A regional education authority buys by tender for lower secondary schools. Pupils aged 11 to 15 need a small round line-following robot car that they program themselves and watch on the classroom floor. It follows a line, counts its own travel, looks for obstacles ahead and to both sides while it drives, obeys an infrared remote and shows text.

The schools already own plug-in sensors and some controllers of the Arduino UNO R3 pattern; each car must come with a controller to that pattern too. Both must go on and off by hand. The floor is made of boards laid edge to edge, with some ramps. Batteries charge in the car from USB-C and must come to no harm from a short circuit or from being fitted the wrong way round. Staff should be able to change a motor or wheel with a screwdriver.

This is a middle-priced product. The maker is a small electronics workshop that assembles by hand. Its moulder runs only plain two-part moulds, without slides.

| Item | Target or limit |
|---|---|
| Yearly volume | 3,000 |
| Storage compartment, sensors in any position | 125 × 105 × 70 mm |
| Mass, ready to run | 200 g at most |
| Turn on the spot | between walls 150 mm apart |
| Speed on the level | at least 0.3 m/s |
| Supply and running time | 7.4 V nominal; 1 h at 4 W average |
| Line | black, 20 mm wide, on white |
| Floor | 1 mm steps, ramps up to 8° |
| Obstacle distance | 0.1 to 2 m, at least 40° to each side |
| Travel count | steps of 0.1 mm or finer |
| Controller | UNO R3: 68.6 × 53.3 mm, sockets at 2.54 mm pitch |
| Add-on sockets | four, 4-pole, 2 mm pitch |

---

**What the floor and the pupils ask**

At the 200 g limit the car weighs 2.0 N. An 8° ramp pulls back with 2.0 × sin 8° = 0.28 N, a small load. The harder demands are keeping wheels and line sensors at their height over steps and ramps, and fitting a rectangular controller on a small round car. Plugging in the controller is the largest everyday push: 32 pins at about 1 N each, so some 30 N.

**1. Two driven wheels on the car's own diameter**

A steered front wheel cannot turn the car on the spot. Two wheels at different speeds can, if the axle crosses the middle. The tyres are 32 mm across, with 78 mm between their middles.

Each wheel gets a bought micro gearmotor, 12 × 10 mm in section, with a 100:1 gearbox. At 200 rpm the speed is π × 0.032 × 200/60 = 0.335 m/s. The ramp needs 0.28/2 × 0.016 = 0.0022 N·m per wheel; the motor is rated at 0.02 N·m and stalls at 0.085 N·m. The motors lie tail to tail, with 10 mm between the faces of their encoder magnets.

Counting at the wheel would need a fine-pitched disc. A ten-pole magnet on the rotor passes two Hall sensors instead: 20 edges × 100 = 2,000 counts per wheel turn, or 0.05 mm.

**2. A ball in front, a sprung skid behind**

The cells end up behind the axle (decision 4), so the tail needs support. A second rigid ball would lift the tyres at every board edge. A 7 mm steel ball therefore carries the nose, 32 mm ahead of the axle, and a hinged acetal skid touches the floor 34 mm behind it.

- The spring has 0.3 mm wire, 4.1 mm mean diameter and 4.5 coils: 70,000 × 0.3⁴/(8 × 4.1³ × 4.5) = 0.23 N/mm. Pressed from 13 to 5.8 mm, it gives 1.65 N.
- At the foot that is 1.65 × 7.5/21.3 = 0.58 N. The tail needs an estimated 0.23 N on the level and 0.52 N at a start on an 8° ramp; the surplus, slim on the ramp, is to hold the nose on its ball.
- The foot rises 6.0 mm and drops 5.0 mm. An 8° ramp needs 34 × tan 8° = 4.8 mm, upward at its foot and downward at its crest.
- The ball's cup ends 1.5 mm above the floor, so it clears a 1 mm step.

**3. Circuit boards as the chassis**

A moulded chassis would need a large mould and still have to carry boards and wires. Two 1.6 mm FR4 decks do both jobs. The lower one holds drives, sensors and power converters; the upper one, 92 mm round, holds the controller, display, remote receiver and add-on sockets. Four brass posts, the rear two standing on the battery board and its spacers, keep them 25 mm apart, and a 24-pin connector joins them. The converters, motor bridges, Hall sensors and other chips are not in the model yet; their places are still to be drawn.

The lower deck lies 9.4 mm above the floor, because the motors lie directly on it with their shafts at axle height.

**4. Cells behind the motors**

Two 14500 lithium cells in series give 7.4 V and 0.8 Ah, or 5.9 Wh. A soft pouch pack would be flatter, but easily pierced by a pupil's screwdriver. Steel-cased cells can also be replaced without soldering.

Over the motors, the battery board would have to clear an 11.2 mm bracket instead of a 4.6 mm ear. That raises the cells by at least 5.7 mm, and the decks would have to stand further apart. Behind the axle the board sits 5.5 mm above the deck, and the cells end 2.7 mm below the upper deck.

The battery board is to carry a fuse between the cells, guards against reversed cells, a protection chip and the USB-C charger. This need is missed so far, and the model has none of these parts. Still to be worked out are a circuit that keeps both cells safe when one or both are reversed, also while they charge, the fuse's rating, the charger's heat so near the cells, and a place for the socket that a plug can reach.

Without a limit, both motors stalled and the 5 V rail fully loaded would draw 1.9 A at 7.4 V, and more as the cells run down; the pack is rated for 2 A, which would be passed below 1.9 × 7.4/2 = 7.0 V. The motors' converter therefore limits its output to 0.9 A, and both converters switch off at 6.0 V. There, at 90% efficiency, they draw (0.9 × 6.2 + 0.8 × 5)/(0.9 × 6.0) = 1.8 A, or 1.9 A with the controller. The cost is some pull near a stall: two stalled motors get 0.45 A each, for about 0.085 × 0.45/0.7 = 0.055 N·m. A stall on low cells is to be tested.

**5. The controller face down**

UNO R3 boards carry their sockets on the component side. Face up, each would need an adapter or loose wires. Face down, it plugs straight onto pins on the upper deck. Header and socket leave 12.3 mm, enough for the 11 mm power jack.

The controller sits 2.5 mm off centre. That leaves room for the display on the left and the four add-on sockets on the right.

**6. One distance sensor that turns**

Three fixed sensors would leave gaps between their beams. One ultrasonic pair on a 3.7 g servo covers the whole front, and does not mind dark obstacles as an infrared sensor does. Two small infrared sensors at the front corners, turned 56° outward, only warn of things close by while the head looks elsewhere.

The servo stands between the decks on 16 mm posts, so its spline comes up through the upper deck. The head is about 9 g, with an inertia of at most 0.009 × 0.024² = 5 × 10⁻⁶ kg·m². Reaching 600°/s in 0.05 s takes 210 × 5 × 10⁻⁶ = 0.001 N·m; the servo is rated at 0.015 N·m.

Travel is 45° each way. There the sensor board's corner passes the controller with 0.6 mm to spare, which sets the limit.

**7. Five eyes for a 20 mm line**

Three reflective sensors sit 13 mm apart. On a centred 20 mm line the middle one sees black and its neighbours white; a drift of a few millimetres brings in a neighbour. Two more, 27 mm out, find junctions. All look down from 7.9 mm.

**How the pieces are made**

- Decks, controller and other boards: FR4, etched, routed and populated.
- Wheels, motor brackets, skid hanger, cell holder and head mount: moulded ABS. Every opening faces along the mould's travel or is shut off on sloping faces, so no slides are needed.
- Caster cup, its seat and the skid: moulded acetal, because they slide.
- Tyres: pressed natural rubber, stretched over a bead on the rim.
- Posts and spacers: turned brass, which also solders well.
- Cell contacts: stamped spring steel. Display bezel: laser-cut and folded steel. Skid spring: coiled stainless wire.
- Bought: motors, servo, transducers, cells, display, connectors and fasteners.

**Wiring**

Most connections are board to board. Loose leads run only to the motors, the servo and the turning sensor, each with a plug. The sensor's four wires cross near the pan axis in a slack bow.

**Assembly and service**

1. Populate the boards.
2. Press the caster into the lower deck by its two pegs, then screw it and the servo posts from below. Fit hanger, skid and spring.
3. Clamp the motors under their brackets, plug them in and push on the wheels.
4. Fit the battery module, servo and cells.
5. Lower the upper deck onto its connector and screw its posts from below.
6. Centre the servo, fit horn and sensor, and trim the sensor straight.
7. Plug in the controller.

Wheels pull off by hand. A motor or cell change means removing the controller, sensor head and upper deck; for a motor the battery module comes off too. I accept that because the cells are to charge in place, once the battery board has its charger.

**Check against the brief**

| Target | Verdict |
|---|---|
| Compartment | Met: 110 × 92 × 59.5 mm in 125 × 105 × 70 mm, sensor at its worst angle |
| Mass | Met as drawn: 177 g of 200 g, partly estimated; the charger, guards and all other parts not yet drawn must stay within the other 23 g |
| Turn between walls | Met: sweeps about 127 mm of 150 mm |
| Speed | Met: 0.335 m/s, less under 2% for the skid's drag (0.58 N × about 0.3), against 0.3 m/s |
| Running time | 5.9 Wh/4 W = 1.5 h on paper; to be tested |
| Line | Geometry suits it; reading to be tested |
| 1 mm steps | Clearances suffice (1.5 mm under the cup, 5.0 mm skid drop); the ball's climb is to be tested |
| 8° ramps | Skid travel suffices at foot and crest; nose contact on the climb not yet sure, 0.58 N against an estimated 0.52 N; the tyres' grip is to be tested |
| Obstacle angle | Met: 45° against 40° |
| Obstacle distance | To be tested |
| Travel count | Met by the sum: 0.05 mm against 0.1 mm, once the Hall sensors are placed |
| Controller, add-on sockets | Met: 68.6 × 53.3 mm with 2.54 mm sockets; four 4-pole sockets at 2 mm; all plug in by hand, the controller with some 30 N |
| Programming | Not shown: the controller's USB socket is missing from the model and must be placed, with room for its plug |
| Remote, text | Rear-facing receiver and 128 × 64 display drawn; reception from ahead to be tested |
| Battery faults | Missed: the guards' circuit is still to be worked out, then tested |
| Charging from USB-C | Missed: the charger and a place for its socket are still to be worked out |
| Motor and wheel change | Met, with the dismantling above, if spare motors come with leads, plug and magnet fitted |
| Price at 3,000 a year | Not costed: parts, moulds and assembly time are to be added up before release |

The ramps set the skid's spring and its drop. On an 8° climb the weight shifts back: with the centre of mass an estimated 27 mm up, the tail gains 1.74 × 27 × sin 8°/34 = 0.19 N. That makes 0.42 N, and a gentle start on the ramp adds 0.177 × 0.7 × 27/34 = 0.10 N. The skid's 0.58 N exceeds these 0.52 N by only 0.06 N, which the spring's tolerance and the charger's mass can use up, so the spring must be set anew once the complete car is weighed; a spring only 10.5 mm long would give 0.38 N, and the nose would lift by a few millimetres.

At a crest, a skid that dropped only 1.05 mm would let the car rock back by at least 8° − 1.8° = 6.2°, and the line sensors would rise 4.5 mm or more. The skid's stop and its hanger, 5.5 mm deep, therefore let the foot drop 5.0 mm. At 4.8 mm the spring is 7.5 mm long and leaves 0.23 × (13 − 7.5) × 7.2/20.2 = 0.45 N at the foot. It needs 0.34 N there: the tail's 0.23 N, and 1.74 × 16 × sin 8°/34 = 0.11 N from the wheels' pull on the last of the ramp.

Two weak spots remain. The spring takes load off the tyres, most of all at the foot of a ramp. There the skid presses with 0.73 N and the ball with (0.73 − 0.42) × 34/32 = 0.33 N, which leaves the tyres 1.72 − 0.73 − 0.33 = 0.66 N. With that they must pull 1.74 × sin 8° = 0.24 N and the skid's drag, so their grip is to be tested; if they slip, weight must move forward to allow a softer spring. A sudden full throttle also lifts the nose, so a motor library for the pupils, still to be written, must spread the start over about 0.5 s, or 0.7 m/s².

I won't release the car until the battery board has its guards and its charger: the guards for safety, the charger because the cells must charge in the car.

design.py (build123d, millimetres) builds the pieces and their assembly, and ends with product, the parts list, where each made piece names the folder of its shop programs. Its other words: bodies: what moves as one, the first standing still; joins: how the copies of a body hold; joints: a tree, each at 0 in the pose drawn; holds_by: the pair that keeps a setting, or hand, or load; lifted: off the floor for this move; flexible: thin and springy; stops: copies that meet at the end of a range; couples: gears, screws, belts and cables; rolls: how it runs on the floor; springs: their two ends; cables: drawn only; order: each copy with the way it comes from, and how far; show: about six seconds of the product at work; slack: loose by nature, but captive; along: threaded on before the wire is fixed; yearly: how many are made in a year; spec: the ratings, loads, sizes and flows of such a product; drives: what moves each axis; unit: two parts of one bought reducer or screw. Part 1 of 3:

FILE: design.py
"""Round two-deck line-following robot car. The nose points to -y, the robot's left is +x, the axle lies over the origin."""

from math import asin, atan, cos, degrees, hypot, radians, sin, sqrt, tan

from build123d import *


UP = (Align.CENTER, Align.CENTER, Align.MIN)
DOWN = (Align.CENTER, Align.CENTER, Align.MAX)
SIDES = (1, -1)  # left, right
DRAFT = 1
BOARD_T = 1.6
M2, M2_CLEAR, M2_CORE, M2_PITCH = 2, 2.2, 1.6, 0.4
NUT_AF, NUT_H = 4, 1.6
PAN_SCREW, WAFER_SCREW, THROUGH_SCREW = 6, 4, 12
SOLDER_NUT_D, SOLDER_NUT_H, SOLDER_NUT_PILOT, SOLDER_NUT_HOLE = 4.35, 2, (2.8, 1), 3  # surface-mount standoff M2
DOWEL_HOLE, DOWEL_L, DOWEL_SLIP, DOWEL_GRIP, DOWEL_LEAD = 1.6, 1.5, 0.1, 0.08, 0.3  # moulded pegs in the lower deck
TAB_BITES, TAB_BITE_D, TAB_BITE_DEEP, TAB_PITCH = 5, 1, 0.18, 0.9  # where a deck was broken out of its panel

# Wheels
TYRE_D, WHEEL_W, TRACK = 32, 7, 78
TYRE_RIBS, TYRE_GROOVE_D, TYRE_GROOVE_DEEP, TYRE_EDGE = 72, 0.9, 0.3, 0.6
TYRE_STRETCH = 0.6
RIM_D, RIM_EDGE, HUB_D = 26.6, 0.25, 8.2
BEAD_D, BEAD_W = 28, 3.6  # keeps the tyre on the rim
SPOKES, SPOKE_W, WINDOW_D, WINDOW_R = 3, 3.4, 21.4, 1.8
HUB_NOSE_D, HUB_NOSE = 5.6, 0.8
HUB_PLAY, HUB_GRIP, HUB_RIB_D, HUB_RIBS = 0.04, 0.1, 0.6, (225, 315)  # crush ribs in the D bore
WHEEL_TURN = 102

# Gearmotor, N20 size
MOTOR_W, MOTOR_H, GEARBOX_L, CAN_L, END_CAP_L = 12, 10, 9, 15, 1.2
SHAFT_D, SHAFT_FLAT, SHAFT_L, FLAT_FROM = 3, 2.5, 9.27, 1.2
PLATE_T, MIDDLE_PLATE = 0.8, 5.2
ROTOR_D, ROTOR_TAIL, GEAR_RATIO = 1, 4.5, 100
LAY_SHAFTS = (-3.4, -1.2), (3.5, 1.2)
TERMINAL_X, TERMINAL_L = 3.65, 1.7
MAGNET_D, MAGNET_T, MAGNET_GRIP = 7, 2, 0.012
MOTOR_BACK = GEARBOX_L + CAN_L
MOTOR_X = TRACK / 2 - WHEEL_W / 2 - HUB_NOSE - FLAT_FROM
MAGNET_X = MOTOR_X - MOTOR_BACK - ROTOR_TAIL + MAGNET_T / 2
LEAD_X, LEAD_D = MOTOR_X - MOTOR_BACK - 1.1, 0.8
MOTOR_SOCKETS_AT = [(s * 6.2, -8.8) for s in SIDES]  # JST SH, top entry

# Levels
AXLE_Z = TYRE_D / 2
DECK_GAP, BATTERY_GAP = 25, 5.5
LOWER_TOP = AXLE_Z - MOTOR_H / 2
LOWER_Z = LOWER_TOP - BOARD_T
BATTERY_Z = LOWER_TOP + BATTERY_GAP
BATTERY_TOP = BATTERY_Z + BOARD_T
UPPER_Z = LOWER_TOP + DECK_GAP
UPPER_TOP = UPPER_Z + BOARD_T

# Motor bracket
BRACKET_X, BRACKET_L, BRACKET_WALL, BRACKET_PLAY, SHUT_OFF = 21, 21.4, 1.2, 0.1, 3
EAR_X, BRACKET_HOLE_Y, EAR_D, EAR_H, EAR_FLOOR = 25.5, 9.8, 7, 4.6, 2.2
BRACKET_GAP = 0.2  # under its feet, so that the screws draw the saddle down on the motor
KEY_W, KEY_DEEP = 4, 0.7  # drops between two gearbox plates
BRACKET_DOWEL, LUG_D, NUT_GRIP, NUT_LEAD = (21.2, 8.3), 3.4, 0.08, 0.6

# Posts: straight-knurled brass rod
POST_X, POST_Y, POST_D = 32, 22, 3.2
FLUTES, FLUTE_DEEP, POST_EDGE, SHOULDER_EDGE = 16, 0.08, 0.2, 0.1
POST_THREAD, POST_DRILL, POST_MOUTH = 5.2, 6.4, 2.2
DRILL_POINT = M2_CORE / 2 / tan(radians(59))
SERVO_POST_L = 16
REAR_POST_L = DECK_GAP - BATTERY_GAP - BOARD_T
PILOT_D, PILOT_L, PILOT_BORE_DEEP, PILOT_HOLE = 2.3, 1.2, 3, 2.5  # soldered into the decks' plated holes
BATTERY_POST_D, BATTERY_POST_THREAD, BATTERY_POST_DRILL, CENTRE_POST_Y = 3.8, 3.4, 4.4, 5.4
FRONT_POSTS = [(s * POST_X, -POST_Y) for s in SIDES]
REAR_POSTS = [(s * POST_X, POST_Y) for s in SIDES]
CENTRE_POST = 0, CENTRE_POST_Y
BATTERY_POSTS = [*REAR_POSTS, CENTRE_POST]

# Ball caster under the nose
PAN_Y = -32
CASTER_HOLE_X, CASTER_FLANGE_W, CASTER_FLANGE_T = 7, 5.6, 1.6
CASTER_DOWEL_X, CASTER_LUG_D = 10.5, 3.6
CUP_D, CUP_H, CUP_LIP_D, CUP_ROUND = 10.6, 7.9, 7.4, 2.8
BALL_D, BALL_PLAY = 7, 0.15
SEAT_RIM_D, SEAT_RIM_T, SEAT_RECESS_D, SEAT_RECESS_DEEP, SEAT_FLAT = 8.6, 0.9, 4.6, 1.2, 3.7
BALL_DOWN = LOWER_Z - BALL_D / 2
CASTER_HOLES = [(s * CASTER_HOLE_X, PAN_Y) for s in SIDES]

# Sprung skid under the tail: it keeps the nose on its ball, gives way by 6 mm and drops by 5 mm, so that the tyres stay down at a ramp or an edge
SKID_Y, SKID_W, SKID_T, SKID_PLAY, TRUNNION_L = 12.5, 6, 2.4, 0.1, 2
SKID_L, FOOT_R, FOOT_DOWN, FOOT_WALL = 21, 6, 2.1, 2  # from the hinge, with the skid folded against the deck
SKID_NOSE, SKID_STOP = 2.8, 30  # its nose meets the deck at this angle
SKID_DOWN = SKID_T / 2 + SKID_PLAY
SKID_Z = LOWER_Z - SKID_DOWN
SKID_TILT = degrees(atan((FOOT_R - FOOT_DOWN) / SKID_L) + asin((SKID_Z - FOOT_R) / hypot(SKID_L, FOOT_R - FOOT_DOWN)))  # on a level floor
SPRING_D, SPRING_WIRE, SPRING_COILS, SPRING_FREE, SPRING_L = 4.4, 0.3, 4.5, 13, 5.8  # 0.58 N at the foot, 0.77 N folded, 0.44 N at the lower stop; the tail weighs 0.23 N
SPRING_BACK, SPRING_PLAY, SPRING_CUP_WALL, SPIGOT_D, SPIGOT_H = 7.5, 0.4, 1, 3.3, 1.5
SPRING_AT = 0, SKID_Y + SPRING_BACK
HANGER_W, HANGER_H, HANGER_FRONT, HANGER_REAR, HANGER_WALL = 12.8, 5.5, 4, 2.6, 1.2
HANGER_HOLE_X, HANGER_EAR_W, HANGER_EAR_T, HANGER_DOWEL = 9, 4.8, 1.6, (4.8, -2.6)
HANGER_HOLES = [(s * HANGER_HOLE_X, SKID_Y) for s in SIDES]

# Servo, 3.7 g class; heights count from the underside of its ears
SERVO_L, SERVO_W, SERVO_DOWN, SERVO_UP, SERVO_COLLAR = 20, 8.6, 12.3, 5.2, 2.5
SERVO_HOLES, SERVO_EAR_W, SERVO_EAR_T, SERVO_WALL, SERVO_FLOOR_SEAM = 25.5, 7, 1.2, 0.8, 7.6
SPLINE_D, SPLINE_H, SPLINE_TEETH, SPLINE_DEEP = 3.9, 3, 20, 0.2
CASE_SCREW_D, CASE_SCREW_HEAD, CASE_SCREW_INSET = 0.9, (1.6, 0.6), 1.1
HORN_SCREW_D, HORN_SCREW_L, SPLINE_HOLE = 1.6, 5, 4
HORN_HUB_D, HORN_SOCKET, HORN_TOP, HORN_ARM_W, HORN_ARM_T, HORN_HOLE_R, HORN_HOLE_D = 6.2, 2.6, 2.4, 4.2, 2, 5.5, 1.4
SERVO_MID = CASTER_HOLE_X - SERVO_HOLES / 2
SERVO_POSTS = [(SERVO_MID + s * SERVO_HOLES / 2, PAN_Y) for s in SIDES]
SERVO_Z = LOWER_TOP + SERVO_POST_L
SPLINE_TOP = SERVO_Z + SERVO_UP + SERVO_COLLAR + SPLINE_H
PAN_RANGE, PAN_POSE = 45, -3

# Lower deck: the left rear quarter of its outline, from the tail to the wheel notch
DECK_QUARTER = (14, 44), (30.4, 36), (36.8, 28.3), (43.4, 17.3), (34, 17.3)
NOTCH_R, LOWER_TAB = 1, 0.7  # the tab lies so far along the corner's edge
NOSE_HOLES = [(s * x, y) for x, y in ((7, -41.4), (20.3, -38.2)) for s in SIDES] + [(20, PAN_Y)]
BRACKET_HOLES = [(s * EAR_X, t * BRACKET_HOLE_Y) for s in SIDES for t in SIDES]
BRACKET_DOWELS = [(s * BRACKET_DOWEL[0], t * BRACKET_DOWEL[1]) for s in SIDES for t in SIDES]
DOWELS = [*BRACKET_DOWELS, *[(s * x, y) for x, y in ((CASTER_DOWEL_X, PAN_Y), (HANGER_DOWEL[0], SKID_Y + HANGER_DOWEL[1])) for s in SIDES]]
LOWER_SCREW_HOLES = [*FRONT_POSTS, *REAR_POSTS, *CASTER_HOLES, SERVO_POSTS[1], *BRACKET_HOLES]
LINE_PITCH, LINE_Y, OUTER_LINE = 13, -41.3, (27, -34.4)
LINE_SENSORS = [OUTER_LINE, *[(k * LINE_PITCH, LINE_Y) for k in (1, 0, -1)], (-OUTER_LINE[0], OUTER_LINE[1])]
LINE_SIZE, LINE_LEGS = (2.7, 3.4, 1.5), (2.1, 0.9)
CORNER_TURN = 56
OBSTACLE_AT, OBSTACLE_SIZE, OBSTACLE_LENS_X, OBSTACLE_HOLE = (29.7, -29.3), (9, 6.8, 5.4), 2.1, 0.8
OBSTACLE_LEGS = [(x, 2.2) for x in (-3.3, -1.1, 1.1, 3.3)]
OBSTACLE_PLACES = [Location((s * OBSTACLE_AT[0], OBSTACLE_AT[1]), s * CORNER_TURN) for s in SIDES]
TRIMMER_AT, TRIMMER_W, TRIMMER_H = (36.1, -23.5), 4.2, 2.5
TRIMMER_PLACES = [Location((s * TRIMMER_AT[0], TRIMMER_AT[1]), s * CORNER_TURN) for s in SIDES]
CAPACITOR_D, CAPACITOR_H = 6.3, 7.7
CAPACITORS = [(s * 16.5, -14.5) for s in SIDES]
START_AT, START_TURN, START_SIZE = (36.9, 24.6), 180 - CORNER_TURN, (4.6, 3, 3.2)

# Deck connector, 2 mm pitch, and battery connector, 1.27 mm pitch
LINK_Y, LINK_PITCH, LINK_COLUMNS, LINK_PIN, LINK_SOCKET_H = -17, 2, 12, 0.5, 4.6
LINK_SPACER, LINK_PLAY, LINK_ENTERS = 2, 0.3, 3.4
POWER_AT, POWER_PITCH, POWER_COLUMNS, POWER_PIN, POWER_SOCKET_H = (-14, 19), 1.27, 5, 0.4, 3.7
PIN_GRIP, SOCKET_FLOOR = 0.02, 0.6

# Battery module, for two cells of IEC size 14500
CELL_D, CELL_L, CELL_PITCH, CELL_TIP_D, CELL_TIP = 14.2, 50, 14.8, 5, 1
CELL_ROOM = 14.7  # cradles and lips clear the thickest cell, 14.5
HOLDER_Y, HOLDER_L, HOLDER_W, HOLDER_H, HOLDER_CORNER = 22.6, 59.8, 29.6, 15, 1.6
HOLDER_WALL, HOLDER_SIDE, HOLDER_FLOOR, HOLDER_SIDE_H = 1.5, 1.2, 1, 4.4
GROOVE_DEEP, GROOVE_STEPS = 0.3, ((0, 4.4), (7.5, 6.6))  # height and width; blind, so that no pole is bare
POCKET_X = 25.6  # from here outward each contact has a pocket of its own
STOP_PITCH, STOP_T, STOP_H, STOP_LEAD = 7.2, 1.1, 11, 1.5  # two ribs beside each contact stop the cell before it crushes the spring
CRADLES, CRADLE_T = (-16, 0, 16), 1.1
LIP_X, LIP_W, LIP_LOW, LIP_LEAD = 21.5, 2.8, 11, 0.6  # over the cells' inner shoulders
FINGER_X, FINGER_W, FINGER_T, FINGER_H, FINGER_SLIT, FINGER_ROOT = 5.5, 5, 1.4, 13, 1.2, 0.6  # spring outward; 13.2 from the lips
PEG_X, PEG_D, PEG_HOLE = 19.5, 2, 2.1
BATTERY_BOARD_L, BATTERY_EAR_D = 60.6, 6
CONTACT_T, CONTACT_W, CONTACT_H, CONTACT_R, CONTACT_CROWN = 0.25, 4, 13.2, 1, 0.25
CONTACT_BENDS, CONTACT_LEG, CONTACT_TIP = (90, 74, 50), 5.3, 1.4  # presses on cells from 49.2 to 50.5 long
CONTACT_TAIL_W, CONTACT_TAIL_L, CONTACT_HOLE, CONTACT_SLOT = 1, 3.6, 1.3, (1, 1.2)
CONTACT_X = HOLDER_L / 2 - HOLDER_WALL - CONTACT_T / 2
CELL_YS = [HOLDER_Y + s * CELL_PITCH / 2 for s in (-1, 1)]
CONTACTS = [(s * CONTACT_X, y) for y in CELL_YS for s in SIDES]
CELL_UP = HOLDER_FLOOR + CELL_D / 2

# Upper deck
UPPER_D, OPENING_D, RIM_HOLE_D, UPPER_TAB = 92, 8.4, 3.2, 46  # the tabs lie so many degrees from the nose
RIM_HOLES = [(-24.8, -34.2), (-12, -40.7), (0, -40.7), (12, -40.7), (24.8, -34.2)]
PORT_X, PORT_FIRST_Y, PORT_STEP, PORT_COUNT = -36.6, -13.3, 9.4, 4  # JST PH, four poles
PORT_SIZE, PORT_PITCH, PORT_POLES, PORT_ROW_Y, PORT_HOLE = (9.9, 4.5, 6), 2, 4, -0.55, 0.75
PORTS = [(PORT_X, PORT_FIRST_Y + k * PORT_STEP) for k in range(PORT_COUNT)]
PORT_PINS = [((k - (PORT_POLES - 1) / 2) * PORT_PITCH, PORT_ROW_Y) for k in range(PORT_POLES)]
DISPLAY_AT, GLASS_SIZE = (33.9, -0.6), (16.6, 24.7, 1.4)  # 0.96 inch OLED
BEZEL_W, BEZEL_L, BEZEL_H, BEZEL_T, BEZEL_R, BEZEL_CORNER = 17.6, 26.2, 4, 0.3, 0.3, 0.7
BEZEL_WINDOW, BEZEL_WINDOW_X, BEZEL_NOTCH = (11.8, 22.8), -1.6, 10.4
BEZEL_TAB_W, BEZEL_TAB_L, BEZEL_HOLE = 1, 1.6, 1.3
BEZEL_TABS = [(DISPLAY_AT[0], DISPLAY_AT[1] + s * (BEZEL_L - BEZEL_T) / 2) for s in SIDES]
TAIL_W, TAIL_T, TAIL_OUT, TAIL_UNDER = 9.4, 0.15, 0.6, 6
PAD_H = BEZEL_H - BEZEL_T - GLASS_SIZE[2]
RECEIVER_AT, RECEIVER_SIZE, RECEIVER_LIFT, RECEIVER_PITCH, RECEIVER_HOLE = (30, 29.8), (5, 2.8, 6.95), 2.1, 2.54, 0.8  # TSOP382
RECEIVER_LEGS = [(k * RECEIVER_PITCH, 0) for k in (-1, 0, 1)]
RESET_AT, RESET_W, RESET_H = (37.8, 16.6), 5, 2
WIRE_PITCH, WIRE_SOCKET_L, WIRE_SOCKET_H, WIRE_KEY = 1, 4.2, 2.9, 0.5  # JST SH
SERVO_SOCKET_AT, RANGER_SOCKET_AT = (14.2, -25.4), (0, -9)

# Controller: Arduino UNO R3 outline, holes and headers, face down
UNO_L, UNO_W, PITCH = 68.58, 53.34, 2.54
UNO_OUTLINE = (0, 0), (66.04, 0), (66.04, 2.54), (UNO_L, 5.08), (UNO_L, 37.85), (66.04, 40.39), (66.04, 51.82), (64.52, UNO_W), (0, UNO_W)
UNO_HOLES, UNO_HOLE_D = ((13.97, 2.54), (15.24, 50.8), (66.04, 7.62), (66.04, 35.56)), 3.2
UNO_ROWS = {"power": (8, 36.83, 2.54), "analogue": (6, 57.15, 2.54), "high": (10, 30.23, 50.8), "low": (8, 54.61, 50.8)}  # pins, middle
ICSP_AT, JACK_AT = (64.9, 27.94), (6.2, 7.62)
JACK_PEGS, JACK_PEG_D, JACK_PADS = ((-2.9, 0), (1.5, 0)), 1.7, [(x, y) for y in (-5.5, 5.5) for x in (-3, 3)]
UNO_X, UNO_REAR = -2.5, 43.2
PIN_W, PIN_HOLE, HEADER_H, HEADER_SPACER, HEADER_PIN, SOCKET_H, SOCKET_TAIL = 0.64, 1, 3.8, 2.5, 6, 8.5, 3.2
UNO_Z = UPPER_TOP + HEADER_H + SOCKET_H + BOARD_T
UNO_PLACE = Plane((UNO_X + UNO_W / 2, UNO_REAR, UNO_Z), x_dir=(0, -1, 0), z_dir=(0, 0, -1)).location
HEADER_AT = {row: (UNO_X + UNO_W / 2 - v, UNO_REAR - u) for row, (_, u, v) in UNO_ROWS.items()}

# Ranger and its mount
RANGER_L, RANGER_H, RANGER_T, RANGER_AHEAD = 45, 20, 1.2, 10.4
RANGER_HOLES, RANGER_HOLE_D = (40, 15.6), 2.8
CAN_D, CAN_H, CAN_X, CAN_MOUTH_D, CAN_LEGS, CAN_LEG_D = 16, 12, 13.2, 12.8, 10, 0.8
MESH_PITCH, MESH_WIRE = 0.8, 0.2
RANGER_PINS = [((k - 1.5) * PITCH, -8.2) for k in range(4)]
RANGER_PLUG_DEEP = 3
CAN_LEG_HOLES = [(s * CAN_X, t * CAN_LEGS / 2) for s in SIDES for t in SIDES]
RANGER_NUT_X, RANGER_NUT_DOWN = 9.2, 2  # behind the transducers
RANGER_NUTS = [(s * RANGER_NUT_X, -RANGER_NUT_DOWN) for s in SIDES]
MOUNT_T, MOUNT_BAR_W, MOUNT_PAD_W, MOUNT_RIB_T, MOUNT_RIB_H, MOUNT_PIVOT_D = 1.5, 6, 6, 1.1, 3, 3.3
TRIM, TRIM_SCREW_D, TRIM_SCREW_L = 10, 1.7, 3.5  # the mount turns on the horn by more than half a tooth of the spline each way
RANGER_Z, MOUNT_Z = 49.5, SPLINE_TOP + HORN_TOP
HEAD = Location((0, PAN_Y), PAN_POSE)
RANGER_PLACE = HEAD * Location((0, -RANGER_AHEAD, RANGER_Z), (90, 0, 0))


def polar(r, angle):
    return r * cos(radians(angle)), r * sin(radians(angle))


def star(outer_d, deep, count):
    """Corners of a serrated circle: a straight knurl or a spline."""
    return [polar(outer_d / 2 - deep * (k % 2), 180 * k / count) for k in range(2 * count)]


def grid(columns, rows, pitch):
    return [((c - (columns - 1) / 2) * pitch, (r - (rows - 1) / 2) * pitch) for c in range(columns) for r in range(rows)]


def spots(place, points):
    """Where the points of a part lie on its board."""
    return [tuple((place * Pos(*p)).position)[:2] for p in points]


UNO_PINS = [p for n, u, v in UNO_ROWS.values() for p in spots(Pos(u, v), grid(n, 1, PITCH))] + spots(Pos(*ICSP_AT), grid(2, 3, PITCH))


# Circuit boards


def tab_bites(at, outward):
    """The middles of the drilled holes along a break-off tab on the left edge and on its mirror image."""
    left = spots(Location(at, outward), [(TAB_BITE_D / 2 - TAB_BITE_DEEP, y) for _, y in grid(1, TAB_BITES, TAB_PITCH)])
    return [(s * x, y) for x, y in left for s in SIDES]


def make_lower_deck():
    half = [*[(x, -y) for x, y in DECK_QUARTER], *reversed(DECK_QUARTER)]
    with BuildPart() as deck:
        with BuildSketch() as outline:
            Polygon(*half, *[(-x, -y) for x, y in half], align=None)
            fillet([v for v in outline.vertices() if abs(abs(v.X) - DECK_QUARTER[-1][0]) < 0.01], NOTCH_R)
            corner = Edge.make_line(half[1], half[2])
            with Locations(*tab_bites(corner @ LOWER_TAB, -degrees(atan((corner % 0).X / (corner % 0).Y)))):
                Circle(TAB_BITE_D / 2, mode=Mode.SUBTRACT)
        extrude(amount=BOARD_T)
        with Locations(*LOWER_SCREW_HOLES, *NOSE_HOLES):
            Hole(M2_CLEAR / 2)
        with Locations(CENTRE_POST):
            Hole(PILOT_HOLE / 2)
        with Locations(*HANGER_HOLES):
            Hole(SOLDER_NUT_HOLE / 2)
        with Locations(*DOWELS):
            Hole(DOWEL_HOLE / 2)
        with Locations(*[p for place in OBSTACLE_PLACES for p in spots(place, OBSTACLE_LEGS)]):
            Hole(OBSTACLE_HOLE / 2)
    return deck.part


def make_upper_deck():
    with BuildPart() as deck:
        with BuildSketch():
            Circle(UPPER_D / 2)
            with Locations((0, PAN_Y)):
                Circle(OPENING_D / 2, mode=Mode.SUBTRACT)
            with Locations(*tab_bites(polar(UPPER_D / 2, UPPER_TAB - 90), UPPER_TAB - 90)):
                Circle(TAB_BITE_D / 2, mode=Mode.SUBTRACT)
        extrude(amount=BOARD_T)
        with Locations(*FRONT_POSTS, *REAR_POSTS):
            Hole(PILOT_HOLE / 2)
        with Locations(*RIM_HOLES):
            Hole(RIM_HOLE_D / 2)
        with Locations(*PORTS), Locations(*PORT_PINS):
            Hole(PORT_HOLE / 2)
        with Locations(RECEIVER_AT), Locations(*RECEIVER_LEGS):
            Hole(RECEIVER_HOLE / 2)
        with Locations(*BEZEL_TABS):
            Hole(BEZEL_HOLE / 2)
    return deck.part


def make_battery_board():
    with BuildPart() as board:
        with BuildSketch() as outline:
            with Locations((0, HOLDER_Y)):
                Rectangle(BATTERY_BOARD_L, HOLDER_W)
            with Locations((0, POST_Y)):
                SlotCenterToCenter(2 * POST_X, BATTERY_EAR_D)
            SlotCenterPoint((0, POST_Y), (0, CENTRE_POST_Y), BATTERY_EAR_D)
            with Locations((0, HOLDER_Y + HOLDER_W / 2)):
                Rectangle(BATTERY_BOARD_L, HOLDER_W, align=(Align.CENTER, Align.MIN), mode=Mode.SUBTRACT)
            fillet([v for v in outline.vertices() if abs(abs(v.X) - BATTERY_BOARD_L / 2) < 0.01 or abs(v.Y - HOLDER_Y + HOLDER_W / 2) < 0.01], NOTCH_R)
        extrude(amount=BOARD_T)
        with Locations(*BATTERY_POSTS):
            Hole(M2_CLEAR / 2)
        with Locations(*CONTACTS):
            Hole(CONTACT_HOLE / 2)
        with Locations(*[(s * PEG_X, HOLDER_Y) for s in SIDES]):
            Hole(PEG_HOLE / 2)
    return board.part


def make_controller_board():
    with BuildPart() as board:
        with BuildSketch():
            Polygon(*UNO_OUTLINE, align=None)
        extrude(amount=BOARD_T)
        with Locations(*UNO_HOLES):
            Hole(UNO_HOLE_D / 2)
        with Locations(*UNO_PINS):
            Hole(PIN_HOLE / 2)
        with Locations(JACK_AT), Locations(*JACK_PEGS):
            Hole(JACK_PEG_D / 2)
    return board.part


def make_ranger_board():
    with BuildPart() as board:
        Box(RANGER_L, RANGER_H, RANGER_T, align=UP)
        with GridLocations(*RANGER_HOLES, 2, 2):
            Hole(RANGER_HOLE_D / 2)
        with Locations(*RANGER_PINS, *CAN_LEG_HOLES):
            Hole(PIN_HOLE / 2)
        with Locations(*RANGER_NUTS):
            Hole(SOLDER_NUT_HOLE / 2)
    return board.part


# Mouldings


def dowel(d, length=DOWEL_L):
    """A peg that stands on z = 0, with a lead-in."""
    with BuildPart(mode=Mode.PRIVATE) as peg:
        Cylinder(d / 2, length, align=UP)
        chamfer(peg.faces().sort_by(Axis.Z)[-1].edges(), DOWEL_LEAD)
    return peg.part


def hub_bore():
    """For the D shaft of an N20 motor: the flat takes the torque, and the ribs, crushed by the shaft, keep the wheel on."""
    flat, rib = SHAFT_FLAT - SHAFT_D / 2, HUB_RIB_D / 2 - HUB_GRIP
    with BuildSketch(mode=Mode.PRIVATE) as section:
        Circle((SHAFT_D + HUB_PLAY) / 2)
        with Locations((0, flat + HUB_PLAY / 2)):
            Rectangle(SHAFT_D, SHAFT_D, align=(Align.CENTER, Align.MIN), mode=Mode.SUBTRACT)
        with Locations(*[polar(SHAFT_D / 2 + rib, angle) for angle in HUB_RIBS], *[(s * HUB_RIB_D, flat + rib) for s in SIDES]):
            Circle(HUB_RIB_D / 2, mode=Mode.SUBTRACT)
    return section.sketch


def make_wheel():
    """Its middle plane, the parting, lies on z = 0, and the outer face toward +z."""
    half, lean = WHEEL_W / 2, tan(radians(DRAFT)) * WHEEL_W / 2
    with BuildPart() as wheel:
        with BuildSketch(Plane.XZ):
            Polygon((0, -half - HUB_NOSE), (HUB_NOSE_D / 2, -half - HUB_NOSE), (HUB_NOSE_D / 2 + 0.4, -half), (RIM_D / 2 - lean, -half), (RIM_D / 2, -BEAD_W / 2), (BEAD_D / 2, -BEAD_W / 4),
                    (BEAD_D / 2, BEAD_W / 4), (RIM_D / 2, BEAD_W / 2), (RIM_D / 2 - lean, half - RIM_EDGE), (RIM_D / 2 - lean - RIM_EDGE, half), (0, half), align=None)
        revolve(axis=Axis.Z)
        with BuildSketch(Plane.XY.offset(-half)) as windows:
            Circle(WINDOW_D / 2)
            Circle(HUB_D / 2, mode=Mode.SUBTRACT)
            with PolarLocations(WINDOW_D / 4, SPOKES, start_angle=90):
                Rectangle(WINDOW_D / 2 + 1, SPOKE_W, mode=Mode.SUBTRACT)
            fillet(windows.vertices(), WINDOW_R)
        extrude(amount=WHEEL_W, taper=DRAFT, mode=Mode.SUBTRACT)
        extrude(hub_bore(), amount=WHEEL_W, both=True, mode=Mode.SUBTRACT)
        with Locations((0, 0, -half - HUB_NOSE)):
            Cone(SHAFT_D / 2 + 0.3, SHAFT_FLAT - SHAFT_D / 2 - 2 * HUB_GRIP, 0.6, align=UP, mode=Mode.SUBTRACT)  # lead-in
    return wheel.part


def make_tyre():
    half, bore, bead = WHEEL_W / 2, (RIM_D - TYRE_STRETCH) / 2, (BEAD_D - TYRE_STRETCH) / 2
    with BuildPart() as tyre:
        with BuildSketch(Plane.XZ) as section:
            Polygon((bore, -half), (TYRE_D / 2, -half), (TYRE_D / 2, half), (bore, half), (bore, BEAD_W / 2), (bead, BEAD_W / 4), (bead, -BEAD_W / 4), (bore, -BEAD_W / 2), align=None)
            fillet(section.vertices().group_by(Axis.X)[-1], TYRE_EDGE)
        revolve(axis=Axis.Z)
        with PolarLocations((TYRE_D + TYRE_GROOVE_D) / 2 - TYRE_GROOVE_DEEP, TYRE_RIBS, start_angle=180 / TYRE_RIBS):
            Cylinder(TYRE_GROOVE_D / 2, WHEEL_W, mode=Mode.SUBTRACT)
    return tyre.part


def make_motor_bracket():
    """A saddle for the 10 x 12 section of an N20 motor, which runs along x."""
    inside, lean = MOTOR_W / 2 + BRACKET_PLAY / 2, tan(radians(DRAFT))
    holes = [(EAR_X - BRACKET_X, s * BRACKET_HOLE_Y) for s in SIDES]
    lugs, peg = [(BRACKET_DOWEL[0] - BRACKET_X, s * BRACKET_DOWEL[1]) for s in SIDES], dowel(DOWEL_HOLE - DOWEL_SLIP, DOWEL_L + BRACKET_GAP)
    key_from = MOTOR_X - GEARBOX_L + PLATE_T - BRACKET_X
    key_to = MOTOR_X - MIDDLE_PLATE - PLATE_T - BRACKET_X
    with BuildPart() as bracket:
        with BuildSketch(Plane.YZ) as saddle:
            Trapezoid(2 * (inside + MOTOR_H * lean + BRACKET_WALL), MOTOR_H + BRACKET_WALL, 90 - DRAFT, align=(Align.CENTER, Align.MIN))
            fillet(saddle.vertices().group_by(Axis.Y)[-1], BRACKET_WALL)
        extrude(amount=BRACKET_L / 2, both=True)
        with BuildSketch(Plane.XZ):
            Trapezoid(BRACKET_L, MOTOR_H + BRACKET_WALL, 90 - SHUT_OFF, align=(Align.CENTER, Align.MIN))
        extrude(amount=MOTOR_W, both=True, mode=Mode.INTERSECT)
        with BuildSketch():
            with Locations((EAR_X - BRACKET_X, 0)):
                SlotCenterToCenter(2 * BRACKET_HOLE_Y, EAR_D, rotation=90)
        extrude(amount=EAR_H, taper=DRAFT)
        with BuildSketch():
            with Locations(*lugs):
                Circle(LUG_D / 2)
        extrude(amount=EAR_FLOOR, taper=DRAFT)
        with BuildSketch(Plane.YZ):
            Trapezoid(2 * (inside + MOTOR_H * lean), MOTOR_H, 90 - DRAFT, align=(Align.CENTER, Align.MIN))
        extrude(amount=BRACKET_L, both=True, mode=Mode.SUBTRACT)
        with Locations(((key_from + key_to) / 2, 0, MOTOR_H)):
            Box(key_to - key_from - 2 * BRACKET_PLAY, KEY_W, KEY_DEEP, align=DOWN)
        with BuildSketch(Plane.XY.offset(EAR_FLOOR)):
            with Locations(*holes):
                RegularPolygon((NUT_AF - NUT_GRIP) / 2, 6, major_radius=False)  # an ISO 4032 M2 nut is pressed in
        extrude(amount=EAR_H - EAR_FLOOR - NUT_LEAD, mode=Mode.SUBTRACT)
        with BuildSketch(Plane.XY.offset(EAR_H - NUT_LEAD)):
            with Locations(*holes):
                RegularPolygon((NUT_AF - NUT_GRIP) / 2, 6, major_radius=False)
        extrude(amount=NUT_LEAD, taper=-20, mode=Mode.SUBTRACT)
        with Locations(*holes):
            Cylinder(M2_CLEAR / 2 + 0.1, EAR_FLOOR, align=UP, mode=Mode.SUBTRACT)
        split(bisect_by=Plane.XY.offset(BRACKET_GAP))
        with Locations(*[(*p, BRACKET_GAP) for p in lugs]):
            add(peg, rotation=(180, 0, 0))
    return bracket.part


def make_caster_cup():
    """Hangs by two pressed pegs from the deck, which lies on z = 0, until its screws are in. The ball drops in from above and the lip keeps it."""
    room, lean, peg = BALL_D / 2 + BALL_PLAY, tan(radians(DRAFT)), dowel(DOWEL_HOLE + DOWEL_GRIP)
    mouth = sqrt(room ** 2 - (CUP_H - BALL_DOWN) ** 2)
    waist = CUP_D / 2 - (CUP_H - CUP_ROUND) * lean
    with BuildPart() as cup:
        with BuildSketch(Plane.XZ):
            with BuildLine():
                side = Polyline((0, -CUP_H), (0, 0), (CUP_D / 2, 0), (waist, CUP_ROUND - CUP_H))
                TangentArc(side @ 1, (CUP_LIP_D / 2, -CUP_H), tangent=side % 1)
                Line((CUP_LIP_D / 2, -CUP_H), (0, -CUP_H))
            make_face()
        revolve(axis=Axis.Z)
        with BuildSketch():
            SlotCenterToCenter(2 * CASTER_HOLE_X, CASTER_FLANGE_W)
        extrude(amount=-CASTER_FLANGE_T, taper=DRAFT)
        with BuildSketch():
            SlotCenterToCenter(2 * CASTER_DOWEL_X, CASTER_LUG_D)
        extrude(amount=-CASTER_FLANGE_T, taper=DRAFT)
        with GridLocations(2 * CASTER_DOWEL_X, 0, 2, 1):
            add(peg)
        with BuildSketch(Plane.XZ):
            with BuildLine():
                Polyline((mouth, -CUP_H), (0, -CUP_H), (0, 0), (SEAT_RIM_D / 2, 0), (SEAT_RIM_D / 2, -SEAT_RIM_T), (room + BALL_DOWN * lean, -SEAT_RIM_T), (room, -BALL_DOWN))
                RadiusArc((room, -BALL_DOWN), (mouth, -CUP_H), room)
            make_face()
        revolve(axis=Axis.Z, mode=Mode.SUBTRACT)
        with Locations((0, 0, -CASTER_FLANGE_T)), GridLocations(2 * CASTER_HOLE_X, 0, 2, 1):
            Cone(2.3, 2.15, CUP_H, align=DOWN, mode=Mode.SUBTRACT)  # room for the screw heads
            Cylinder(M2_CLEAR / 2 + 0.05, CASTER_FLANGE_T, align=UP, mode=Mode.SUBTRACT)
    return cup.part


def make_caster_seat():
    """The ball's thrust seat, shut in between cup and deck."""
    room, land = BALL_D / 2 + BALL_PLAY, 2.6
    crown = BALL_D / 2 - BALL_DOWN
    foot = crown - room + sqrt(room ** 2 - land ** 2)
    with BuildPart() as seat:
        with BuildSketch(Plane.XZ):
            with BuildLine():
                Polyline((0, crown), (0, -SEAT_RECESS_DEEP), (SEAT_RECESS_D / 2 - 0.3, -SEAT_RECESS_DEEP), (SEAT_RECESS_D / 2, 0), (SEAT_RIM_D / 2 - 0.1, 0),
                         (SEAT_RIM_D / 2 - 0.1, -SEAT_RIM_T), (room, -SEAT_RIM_T), (room - 0.2, foot), (land, foot))
                RadiusArc((land, foot), (0, crown), -room)
            make_face()
        revolve(axis=Axis.Z)
        with Locations((SEAT_FLAT, 0)):
            Box(SEAT_RIM_D, SEAT_RIM_D, BALL_D, align=(Align.MIN, Align.CENTER, Align.CENTER), mode=Mode.SUBTRACT)  # room for the gate's scar
    return seat.part


def spring_pocket(wall=0):
    """The room for the skid's spring or, with a wall, the cup round it. It stands upright when the skid is on a level floor."""
    spread = tan(radians(SKID_TILT + DRAFT))
    floor = (SPRING_D + SPRING_PLAY) / 2 + wall * (1 - spread / 2)
    with BuildPart(mode=Mode.PRIVATE) as pocket:
        with Locations(Rot(SKID_TILT, 0, 0) * Pos(0, SPRING_BACK, SKID_DOWN - SPRING_L - wall)):
            Cone(floor, floor + SKID_L / 2 * spread, SKID_L / 2, align=UP)
        split(bisect_by=Plane.XY.offset(SKID_T / 2), keep=Keep.BOTTOM)
    return pocket.part


def make_skid():
    """Lies along +y from its hinge on the x axis, as when it is folded against the deck."""
    half, cup, pocket = SKID_T / 2, spring_pocket(SPRING_CUP_WALL), spring_pocket()
    nose = (SKID_DOWN - SKID_NOSE * sin(radians(SKID_STOP))) / cos(radians(SKID_STOP))
    with BuildPart() as skid:
        Cylinder(half, SKID_W + 2 * TRUNNION_L, rotation=(0, 90, 0))
        chamfer(skid.edges().filter_by(GeomType.CIRCLE), DOWEL_LEAD)
        with BuildSketch(Plane.YZ):
            Polygon((-SKID_NOSE, -half), (SKID_L, -half), (SKID_L, half), (-half / 6, half), (-SKID_NOSE, nose), align=None)
        extrude(amount=SKID_W / 2, both=True)
        with Locations((0, SKID_L, FOOT_R - FOOT_DOWN)):
            Sphere(FOOT_R)
            Sphere(FOOT_R - FOOT_WALL, mode=Mode.SUBTRACT)
        split(bisect_by=Plane.XY.offset(half), keep=Keep.BOTTOM)
        add(cup)
        add(pocket, mode=Mode.SUBTRACT)
    return skid.part


def hanger_block():
    with BuildPart(mode=Mode.PRIVATE) as block:
        with BuildSketch():
            with Locations((0, -HANGER_FRONT)):
                Rectangle(HANGER_W, HANGER_FRONT + HANGER_REAR, align=(Align.CENTER, Align.MIN))
        extrude(amount=-HANGER_H, taper=SHUT_OFF)
    return block.part


def make_skid_hanger():
    """Hangs from the deck, which lies on z = 0 and shuts the skid's trunnions into their two pockets."""
    block, peg = hanger_block(), dowel(DOWEL_HOLE - DOWEL_SLIP)
    with BuildPart() as hanger:
        with BuildSketch():
            SlotCenterToCenter(2 * HANGER_HOLE_X, HANGER_EAR_W)
        extrude(amount=-HANGER_EAR_T, taper=DRAFT)
        add(block)
        with BuildSketch(Plane.XZ.offset(-HANGER_W / 2)):
            with Locations((0, HANGER_WALL - HANGER_H)):
                Trapezoid(SKID_W + 4 * SKID_PLAY, HANGER_H, 90 + DRAFT, align=(Align.CENTER, Align.MIN))
        extrude(amount=HANGER_W, mode=Mode.SUBTRACT)
        with BuildSketch(Plane.YZ):
            SlotCenterPoint((0, 0), (0, -SKID_DOWN), SKID_T + 2 * SKID_PLAY)
        extrude(amount=SKID_W / 2 + TRUNNION_L + 2 * SKID_PLAY, both=True, mode=Mode.SUBTRACT)
        with GridLocations(2 * HANGER_HOLE_X, 0, 2, 1):
            Hole(M2_CLEAR / 2 + 0.05)
        with Locations(*[(s * HANGER_DOWEL[0], HANGER_DOWEL[1]) for s in SIDES]):
            add(peg)
    return hanger.part


def lip_windows():
    """The room under the cell holder's two lips, down through its floor."""
    middle = HOLDER_FLOOR + CELL_ROOM / 2
    edge = middle + sqrt(CELL_ROOM ** 2 - (CELL_PITCH - LIP_W) ** 2) / 2
    with BuildPart(mode=Mode.PRIVATE) as windows:
        with BuildSketch(Plane.XY.offset(edge)):
            with Locations((LIP_X, 0)):
                Rectangle(POCKET_X - LIP_X, LIP_W, align=(Align.MIN, Align.CENTER))
        extrude(amount=-edge, taper=-SHUT_OFF)
        with BuildSketch(Plane.YZ):
            with Locations((0, LIP_LOW)):
                Rectangle(CELL_PITCH, HOLDER_H, align=(Align.CENTER, Align.MIN))
            with Locations((0, middle)), GridLocations(CELL_PITCH, 0, 2, 1):
                Circle(CELL_ROOM / 2, mode=Mode.SUBTRACT)
        extrude(amount=HOLDER_L / 2, mode=Mode.SUBTRACT)
        mirror(about=Plane.YZ)
    return windows.part


def make_cell_holder():
    """Each cell is pushed in between the lips and two fingers. The contacts stand inside, and their soldered tails hold the holder on its board."""
    windows, lean, inside = lip_windows(), tan(radians(DRAFT / 2)), HOLDER_L / 2 - HOLDER_WALL
    finger_y = (CELL_PITCH + CELL_D + FINGER_T) / 2 - CELL_UP * tan(radians(DRAFT))
    with BuildPart() as dividers:
        with BuildSketch():
            with Locations((LIP_X - 0.1, 0)):
                Rectangle(inside + HOLDER_WALL / 2 - LIP_X, LIP_W + 0.2, align=(Align.MIN, Align.CENTER))
        extrude(amount=HOLDER_H, taper=DRAFT / 2)
        chamfer(dividers.edges().filter_by(Axis.X).group_by(Axis.Z)[-1], LIP_LEAD)
        mirror(about=Plane.YZ)
    with BuildPart() as stops:
        with BuildSketch():
            for x, y in ((POCKET_X - CELL_TIP, CELL_PITCH / 2), (POCKET_X, -CELL_PITCH / 2)):  # at one cell's plus shoulder, at the other's base
                with Locations((x, y)), GridLocations(0, STOP_PITCH, 1, 2):
                    Rectangle(inside + HOLDER_WALL / 2 - x, STOP_T, align=(Align.MIN, Align.CENTER))
        extrude(amount=STOP_H, taper=DRAFT / 2)
        chamfer([e for e in stops.edges().filter_by(Axis.Y).group_by(Axis.Z)[-1] if e.center().X < inside], STOP_LEAD)
        add(stops.part.rotate(Axis.Z, 180))
    with BuildPart() as holder:
        with BuildSketch():
            Rectangle(HOLDER_L, HOLDER_W)
        extrude(amount=HOLDER_H, taper=DRAFT / 2)
        chamfer(holder.edges().filter_by(Axis.X).group_by(Axis.Z)[-1], HOLDER_CORNER)
        with BuildSketch(Plane.XY.offset(HOLDER_SIDE_H)):
            Rectangle(2 * POCKET_X, 2 * HOLDER_W)
        extrude(amount=HOLDER_H, taper=-DRAFT / 2, mode=Mode.SUBTRACT)
        with BuildSketch(Plane.XY.offset(HOLDER_FLOOR)):
            with GridLocations(0, HOLDER_W / 2 - HOLDER_SIDE / 2, 1, 2):
                Rectangle(2 * inside, HOLDER_W / 2 - 1.5 * HOLDER_SIDE)
        extrude(amount=HOLDER_H, taper=-DRAFT / 2, mode=Mode.SUBTRACT)
        with BuildSketch():
            with Locations(*[(x, 0) for x in CRADLES]):
                Rectangle(CRADLE_T, HOLDER_W - HOLDER_SIDE)
        extrude(amount=HOLDER_SIDE_H, taper=DRAFT / 2)
        with Locations((0, 0, HOLDER_FLOOR + CELL_ROOM / 2)), GridLocations(0, CELL_PITCH, 1, 2):
            Cylinder(CELL_ROOM / 2, 2 * LIP_X, rotation=(0, 90, 0), mode=Mode.SUBTRACT)
        add(dividers.part)
        add(stops.part)
        add(windows, mode=Mode.SUBTRACT)
        with BuildSketch(Plane.XY.offset(HOLDER_FLOOR)):
            with GridLocations(2 * FINGER_X, HOLDER_W, 2, 2):
                Rectangle(FINGER_W + 2 * FINGER_SLIT, 4 * HOLDER_SIDE)
        extrude(amount=HOLDER_SIDE_H, taper=-DRAFT, mode=Mode.SUBTRACT)
        with BuildSketch():
            with GridLocations(2 * FINGER_X, 2 * finger_y, 2, 2):
                Rectangle(FINGER_W, FINGER_T)
        extrude(amount=FINGER_H, taper=DRAFT)
        fillet([e for e in holder.edges(Select.NEW).filter_by(Axis.X) if abs(e.center().Z - HOLDER_FLOOR) < 0.01 and abs(e.center().Y) < finger_y], FINGER_ROOT)
        for z, wide in GROOVE_STEPS:
            with BuildSketch(Plane.XY.offset(z)):
                with GridLocations(HOLDER_L, CELL_PITCH, 2, 2):
                    Rectangle(2 * (GROOVE_DEEP + z * lean), wide)
            extrude(amount=HOLDER_H, taper=-DRAFT / 2, mode=Mode.SUBTRACT)
        with GridLocations(2 * inside - CONTACT_SLOT[0], CELL_PITCH, 2, 2):
            Box(*CONTACT_SLOT, HOLDER_FLOOR, align=UP, mode=Mode.SUBTRACT)
        with GridLocations(2 * PEG_X, 0, 2, 1):
            Cone(PEG_D / 2 - 0.1, PEG_D / 2, BOARD_T, align=DOWN)
    return holder.part


def make_head_mount():
    """Lies on the servo's horn, on z = 0, and turns about the horn screw's head until two screws clamp it. The ranger is screwed to its two pads."""
    screw_z, bar = RANGER_Z - RANGER_NUT_DOWN - MOUNT_Z, MOUNT_BAR_W / 2
    lean = (screw_z - MOUNT_T) * tan(radians(DRAFT / 2))
    front, inner, outer = SOLDER_NUT_H - RANGER_AHEAD - lean, RANGER_NUT_X - MOUNT_PAD_W / 2, RANGER_NUT_X + MOUNT_PAD_W / 2
    with BuildPart() as mount:
        with BuildSketch():
            Polygon((0, -bar), (inner - bar, -bar), (inner, -2 * bar), (inner, front), (outer, front), (outer, -bar), (HORN_HOLE_R + HORN_ARM_W / 2, bar), (0, bar), align=None)
            SlotArc(CenterArc((0, 0), HORN_HOLE_R, -TRIM, 2 * TRIM, mode=Mode.PRIVATE), TRIM_SCREW_D + 0.2, mode=Mode.SUBTRACT)
            Circle(MOUNT_PIVOT_D / 2, mode=Mode.SUBTRACT)
        extrude(amount=MOUNT_T)
        with BuildSketch(Plane.XY.offset(MOUNT_T)):
            with Locations((RANGER_NUT_X, front)):
                Rectangle(MOUNT_PAD_W, MOUNT_T + 2 * lean, align=(Align.CENTER, Align.MIN))
        extrude(amount=screw_z + SOLDER_NUT_D / 2 - MOUNT_T, taper=DRAFT / 2)
        with BuildSketch(Plane.YZ.offset(RANGER_NUT_X)):
            Polygon((front + MOUNT_T, MOUNT_T), (0, MOUNT_T), (front + MOUNT_T, MOUNT_T + MOUNT_RIB_H), align=None)
        extrude(amount=MOUNT_RIB_T / 2, both=True)
        with BuildSketch(Plane.XZ):
            SlotCenterPoint((RANGER_NUT_X, screw_z + SOLDER_NUT_D / 2), (RANGER_NUT_X, screw_z), M2_CLEAR)
        extrude(amount=RANGER_AHEAD, mode=Mode.SUBTRACT)
        mirror(about=Plane.YZ)
    return mount.part


# Turned posts


def tapped_end(tapped=POST_THREAD, drilled=POST_DRILL):
    """The room of an M2 hole with its countersink and drill point, from z = 0 downward."""
    with BuildPart(mode=Mode.PRIVATE) as hole:
        with BuildSketch(Plane.XZ):
            Polygon((0, 0), (POST_MOUTH / 2, 0), (M2 / 2, (M2 - POST_MOUTH) / 2), (M2 / 2, -tapped), (M2_CORE / 2, -tapped), (M2_CORE / 2, -drilled), (0, -drilled - DRILL_POINT), align=None)
        revolve(axis=Axis.Z)
    return hole.part


def knurled_post(length, pilot=False):
    """Tapped at its foot; at its top tapped too, or with a hollow pilot that takes the soldering iron's heat quickly."""
    hole = tapped_end()
    with BuildPart() as post:
        with BuildSketch():
            Polygon(*star(POST_D, FLUTE_DEEP, FLUTES), align=None)
        extrude(amount=length)
        with BuildSketch(Plane.XZ):
            edge = SHOULDER_EDGE if pilot else POST_EDGE
            Polygon((0, 0), (POST_D / 2 - POST_EDGE, 0), (POST_D / 2 + POST_EDGE, 2 * POST_EDGE), (POST_D / 2 + edge, length - 2 * edge), (POST_D / 2 - edge, length), (0, length), align=None)
        revolve(axis=Axis.Z, mode=Mode.INTERSECT)
        add(hole, rotation=(180, 0, 0), mode=Mode.SUBTRACT)
        if pilot:
            with Locations((0, 0, length)):
                Cylinder(PILOT_D / 2, PILOT_L, align=UP)
            chamfer(post.faces().sort_by(Axis.Z)[-1].edges(), SHOULDER_EDGE)
            with Locations((0, 0, length + PILOT_L)):
                Hole(M2_CORE / 2, PILOT_BORE_DEEP)
            with Locations((0, 0, length + PILOT_L - PILOT_BORE_DEEP)):
                Cone(0, M2_CORE / 2, DRILL_POINT, align=DOWN, mode=Mode.SUBTRACT)
        else:
            with Locations((0, 0, length)):
                add(hole, mode=Mode.SUBTRACT)
    return post.part


def make_front_post():
    return knurled_post(DECK_GAP, pilot=True)


def make_rear_post():
    return knurled_post(REAR_POST_L, pilot=True)


def make_servo_post():
    return knurled_post(SERVO_POST_L)


def make_battery_post():
    """Its pilot is soldered into the lower deck."""
    hole = tapped_end(BATTERY_POST_THREAD, BATTERY_POST_DRILL)
    with BuildPart() as post:
        Cylinder(BATTERY_POST_D / 2, BATTERY_GAP, align=UP)
        Cylinder(PILOT_D / 2, PILOT_L, align=DOWN)
        rims = post.edges().filter_by(GeomType.CIRCLE)
        chamfer([rims.sort_by(Axis.Z)[0], rims.group_by(SortBy.RADIUS)[-1].sort_by(Axis.Z)[0]], SHOULDER_EDGE)
        chamfer(post.faces().sort_by(Axis.Z)[-1].edges(), POST_EDGE)
        with Locations((0, 0, BATTERY_GAP)):
            add(hole, mode=Mode.SUBTRACT)
    return post.part


def make_battery_spacer():
    with BuildPart() as spacer:
        Cylinder(BATTERY_POST_D / 2, BATTERY_GAP, align=UP)
        chamfer(spacer.edges().filter_by(GeomType.CIRCLE), POST_EDGE)
        Hole(M2_CLEAR / 2)
    return spacer.part

# Sheet metal and wire


def make_cell_contact():
    """Stands on the holder's floor with its back against the end wall, and loops over toward -x to press on the cell; drawn in its free shape."""
    r = CONTACT_R + CONTACT_T / 2
    with BuildPart() as contact:
        with BuildSketch(Plane.XZ):
            with BuildLine():
                last = Line((0, 0), (0, CONTACT_H - CONTACT_R - CONTACT_T))
                for angle, straight in zip(CONTACT_BENDS, (CONTACT_CROWN, CONTACT_LEG, CONTACT_TIP)):
                    bend = JernArc(last @ 1, last % 1, r, angle)
                    last = Line(bend @ 1, bend @ 1 + (bend % 1) * straight)
            trace(line_width=CONTACT_T)
        extrude(amount=CONTACT_W / 2, both=True)
        Box(CONTACT_T, CONTACT_TAIL_W, CONTACT_TAIL_L, align=DOWN)
    return contact.part


def make_display_bezel():
    under, outer = BEZEL_H - BEZEL_T, BEZEL_R + BEZEL_T
    with BuildPart() as bezel:
        for plane, span, length in ((Plane.XZ, BEZEL_W, BEZEL_L), (Plane.YZ, BEZEL_L, BEZEL_W)):
            with BuildSketch(plane) as channel:
                Polygon((-span / 2, 0), (BEZEL_T - span / 2, 0), (BEZEL_T - span / 2, under), (span / 2 - BEZEL_T, under), (span / 2 - BEZEL_T, 0), (span / 2, 0), (span / 2, BEZEL_H), (-span / 2, BEZEL_H), align=None)
                fillet(channel.vertices().group_by(Axis.Y)[-1], outer)
                fillet([v for v in channel.vertices() if abs(v.Y - under) < 0.01], BEZEL_R)
            extrude(amount=length / 2 - BEZEL_CORNER, both=True)
        with Locations((BEZEL_WINDOW_X, 0, BEZEL_H)):
            Box(*BEZEL_WINDOW, BEZEL_T, align=DOWN, mode=Mode.SUBTRACT)
        with Locations((BEZEL_W / 2, 0, 0)):
            Box(2 * BEZEL_CORNER, BEZEL_NOTCH, BEZEL_H, align=UP, mode=Mode.SUBTRACT)  # lets the display's tail out
        with GridLocations(0, BEZEL_L - BEZEL_T, 1, 2):
            Box(BEZEL_TAB_W, BEZEL_T, BEZEL_TAB_L, align=DOWN)
    return bezel.part


def make_skid_spring():
    with BuildPart() as spring:
        Cylinder(SPRING_D / 2, SPRING_L, align=UP)
        Hole(SPRING_D / 2 - SPRING_WIRE)
    return spring.part


# Bought: gearmotor; its front face lies on z = 0 and the shaft points to +z


def toothed(r, teeth):
    with BuildSketch(mode=Mode.PRIVATE) as gear:
        Polygon(*star(2 * r, 0.3, teeth), align=None)
    return gear.sketch


def can_section():
    with BuildSketch(mode=Mode.PRIVATE) as section:
        Circle(MOTOR_W / 2)
        Rectangle(MOTOR_W + 1, MOTOR_H, mode=Mode.INTERSECT)
    return section.sketch


def make_gearbox_frame():
    with BuildPart() as frame:
        with BuildSketch(*[Plane.XY.offset(-z) for z in (0, MIDDLE_PLATE, GEARBOX_L - PLATE_T)]):
            RectangleRounded(MOTOR_W, MOTOR_H, 0.8)
        extrude(amount=-PLATE_T)
        with Locations((-4.2, 3.3), (4.2, -3.3)):
            Cylinder(1.1, GEARBOX_L, align=DOWN)  # pillars
        Cylinder(1.95, 0.6, align=UP)  # output bush
        Cylinder(SHAFT_D / 2 + 0.02, 4 * PLATE_T, mode=Mode.SUBTRACT)
        Hole(0.77)
        with GridLocations(9, 0, 2, 1):
            Hole(0.8, PLATE_T)
        with Locations((*LAY_SHAFTS[0], -MIDDLE_PLATE)):
            Hole(1, PLATE_T)
    return frame.part


def make_gearbox_gears():
    """Three compound gears on their pins."""
    first, second = LAY_SHAFTS
    with BuildPart() as gears:
        for at, z, high, r, teeth in ((first, -8, 0.8, 2.3, 22), (first, -7.2, 3, 0.9, 8), ((0, 0), -5, 0.7, 2.6, 24), ((0, 0), -4.3, 1.1, 1.25, 11), (second, -4.1, 0.8, 2.35, 22), (second, -3.3, 2.3, 0.85, 8)):
            extrude(Pos(*at, z) * toothed(r, teeth), amount=high)
        with Locations((*first, -PLATE_T)):
            Cylinder(0.4, GEARBOX_L - 2 * PLATE_T, align=DOWN)
        with Locations((*second, -PLATE_T)):
            Cylinder(0.4, MIDDLE_PLATE - PLATE_T, align=DOWN)
        Hole(0.77)
    return gears.part


def make_motor_shaft():
    with BuildPart() as shaft:
        with Locations((0, 0, -1)):
            Cylinder(SHAFT_D / 2, SHAFT_L + 1, align=UP)
            Cylinder(0.75, MIDDLE_PLATE + PLATE_T - 1, align=DOWN)
        chamfer(shaft.faces().sort_by(Axis.Z)[-1].edges(), 0.3)
        with Locations((0, SHAFT_FLAT, FLAT_FROM)):
            Box(SHAFT_D, SHAFT_D, SHAFT_L, align=UP, mode=Mode.SUBTRACT)
        extrude(Pos(0, 0, -2.6) * toothed(2.8, 26), amount=1.75)
    return shaft.part


def make_motor_can():
    with BuildPart() as can:
        extrude(Pos(0, 0, -GEARBOX_L) * can_section(), amount=END_CAP_L - CAN_L)
        with Locations((0, 0, -GEARBOX_L - 1)):
            Cylinder(4, CAN_L, align=DOWN, mode=Mode.SUBTRACT)  # between the magnets
        Hole(ROTOR_D / 2 + 0.02)
    return can.part


def make_motor_end_cap():
    with BuildPart() as cap:
        extrude(Pos(0, 0, -MOTOR_BACK) * can_section(), amount=END_CAP_L)
        with Locations((0, 0, -MOTOR_BACK)):
            Cylinder(2.5, 1, align=DOWN)
            with GridLocations(2 * TERMINAL_X, 0, 2, 1):
                Box(0.3, 1.5, TERMINAL_L, align=DOWN)
        Hole(ROTOR_D / 2 + 0.02, MOTOR_BACK + 2)
    return cap.part


def make_motor_rotor():
    with BuildPart() as rotor:
        with BuildSketch(Plane.XY.offset(-GEARBOX_L - 1.2)):
            Circle(3.8)
            with PolarLocations(3.2, 3):
                Rectangle(2.6, 1, mode=Mode.SUBTRACT)  # slots between the three poles
        extrude(amount=-9.5)
        with Locations((0, 0, END_CAP_L - MOTOR_BACK + 0.1)):
            Cylinder(1.1, 3, align=UP)  # commutator
        with Locations((0, 0, -MOTOR_BACK - ROTOR_TAIL)):
            Cylinder(ROTOR_D / 2, MOTOR_BACK + ROTOR_TAIL - 7, align=UP)
        extrude(Pos(0, 0, -8.1) * toothed(1.2, 11), amount=1.6)
    return rotor.part


def make_encoder_magnet():
    with BuildPart() as magnet:
        with BuildSketch(Plane.XY.offset(-MOTOR_BACK - ROTOR_TAIL)):
            Circle(MAGNET_D / 2)
            Circle((ROTOR_D - MAGNET_GRIP) / 2, mode=Mode.SUBTRACT)
        extrude(amount=MAGNET_T)
    return magnet.part


# Bought: servo; the underside of its ears lies on z = 0 and its output turns about z


def make_servo_screws():
    """Four long screws hold the case together from below."""
    with BuildPart() as screws:
        with Locations((SERVO_MID, 0, -SERVO_DOWN)), GridLocations(SERVO_L - 2 * CASE_SCREW_INSET, SERVO_W - 2 * CASE_SCREW_INSET, 2, 2):
            Cylinder(CASE_SCREW_HEAD[0] / 2, CASE_SCREW_HEAD[1], align=UP)
            Cylinder(CASE_SCREW_D / 2, SERVO_DOWN + SERVO_UP - SERVO_WALL, align=UP)
    return screws.part
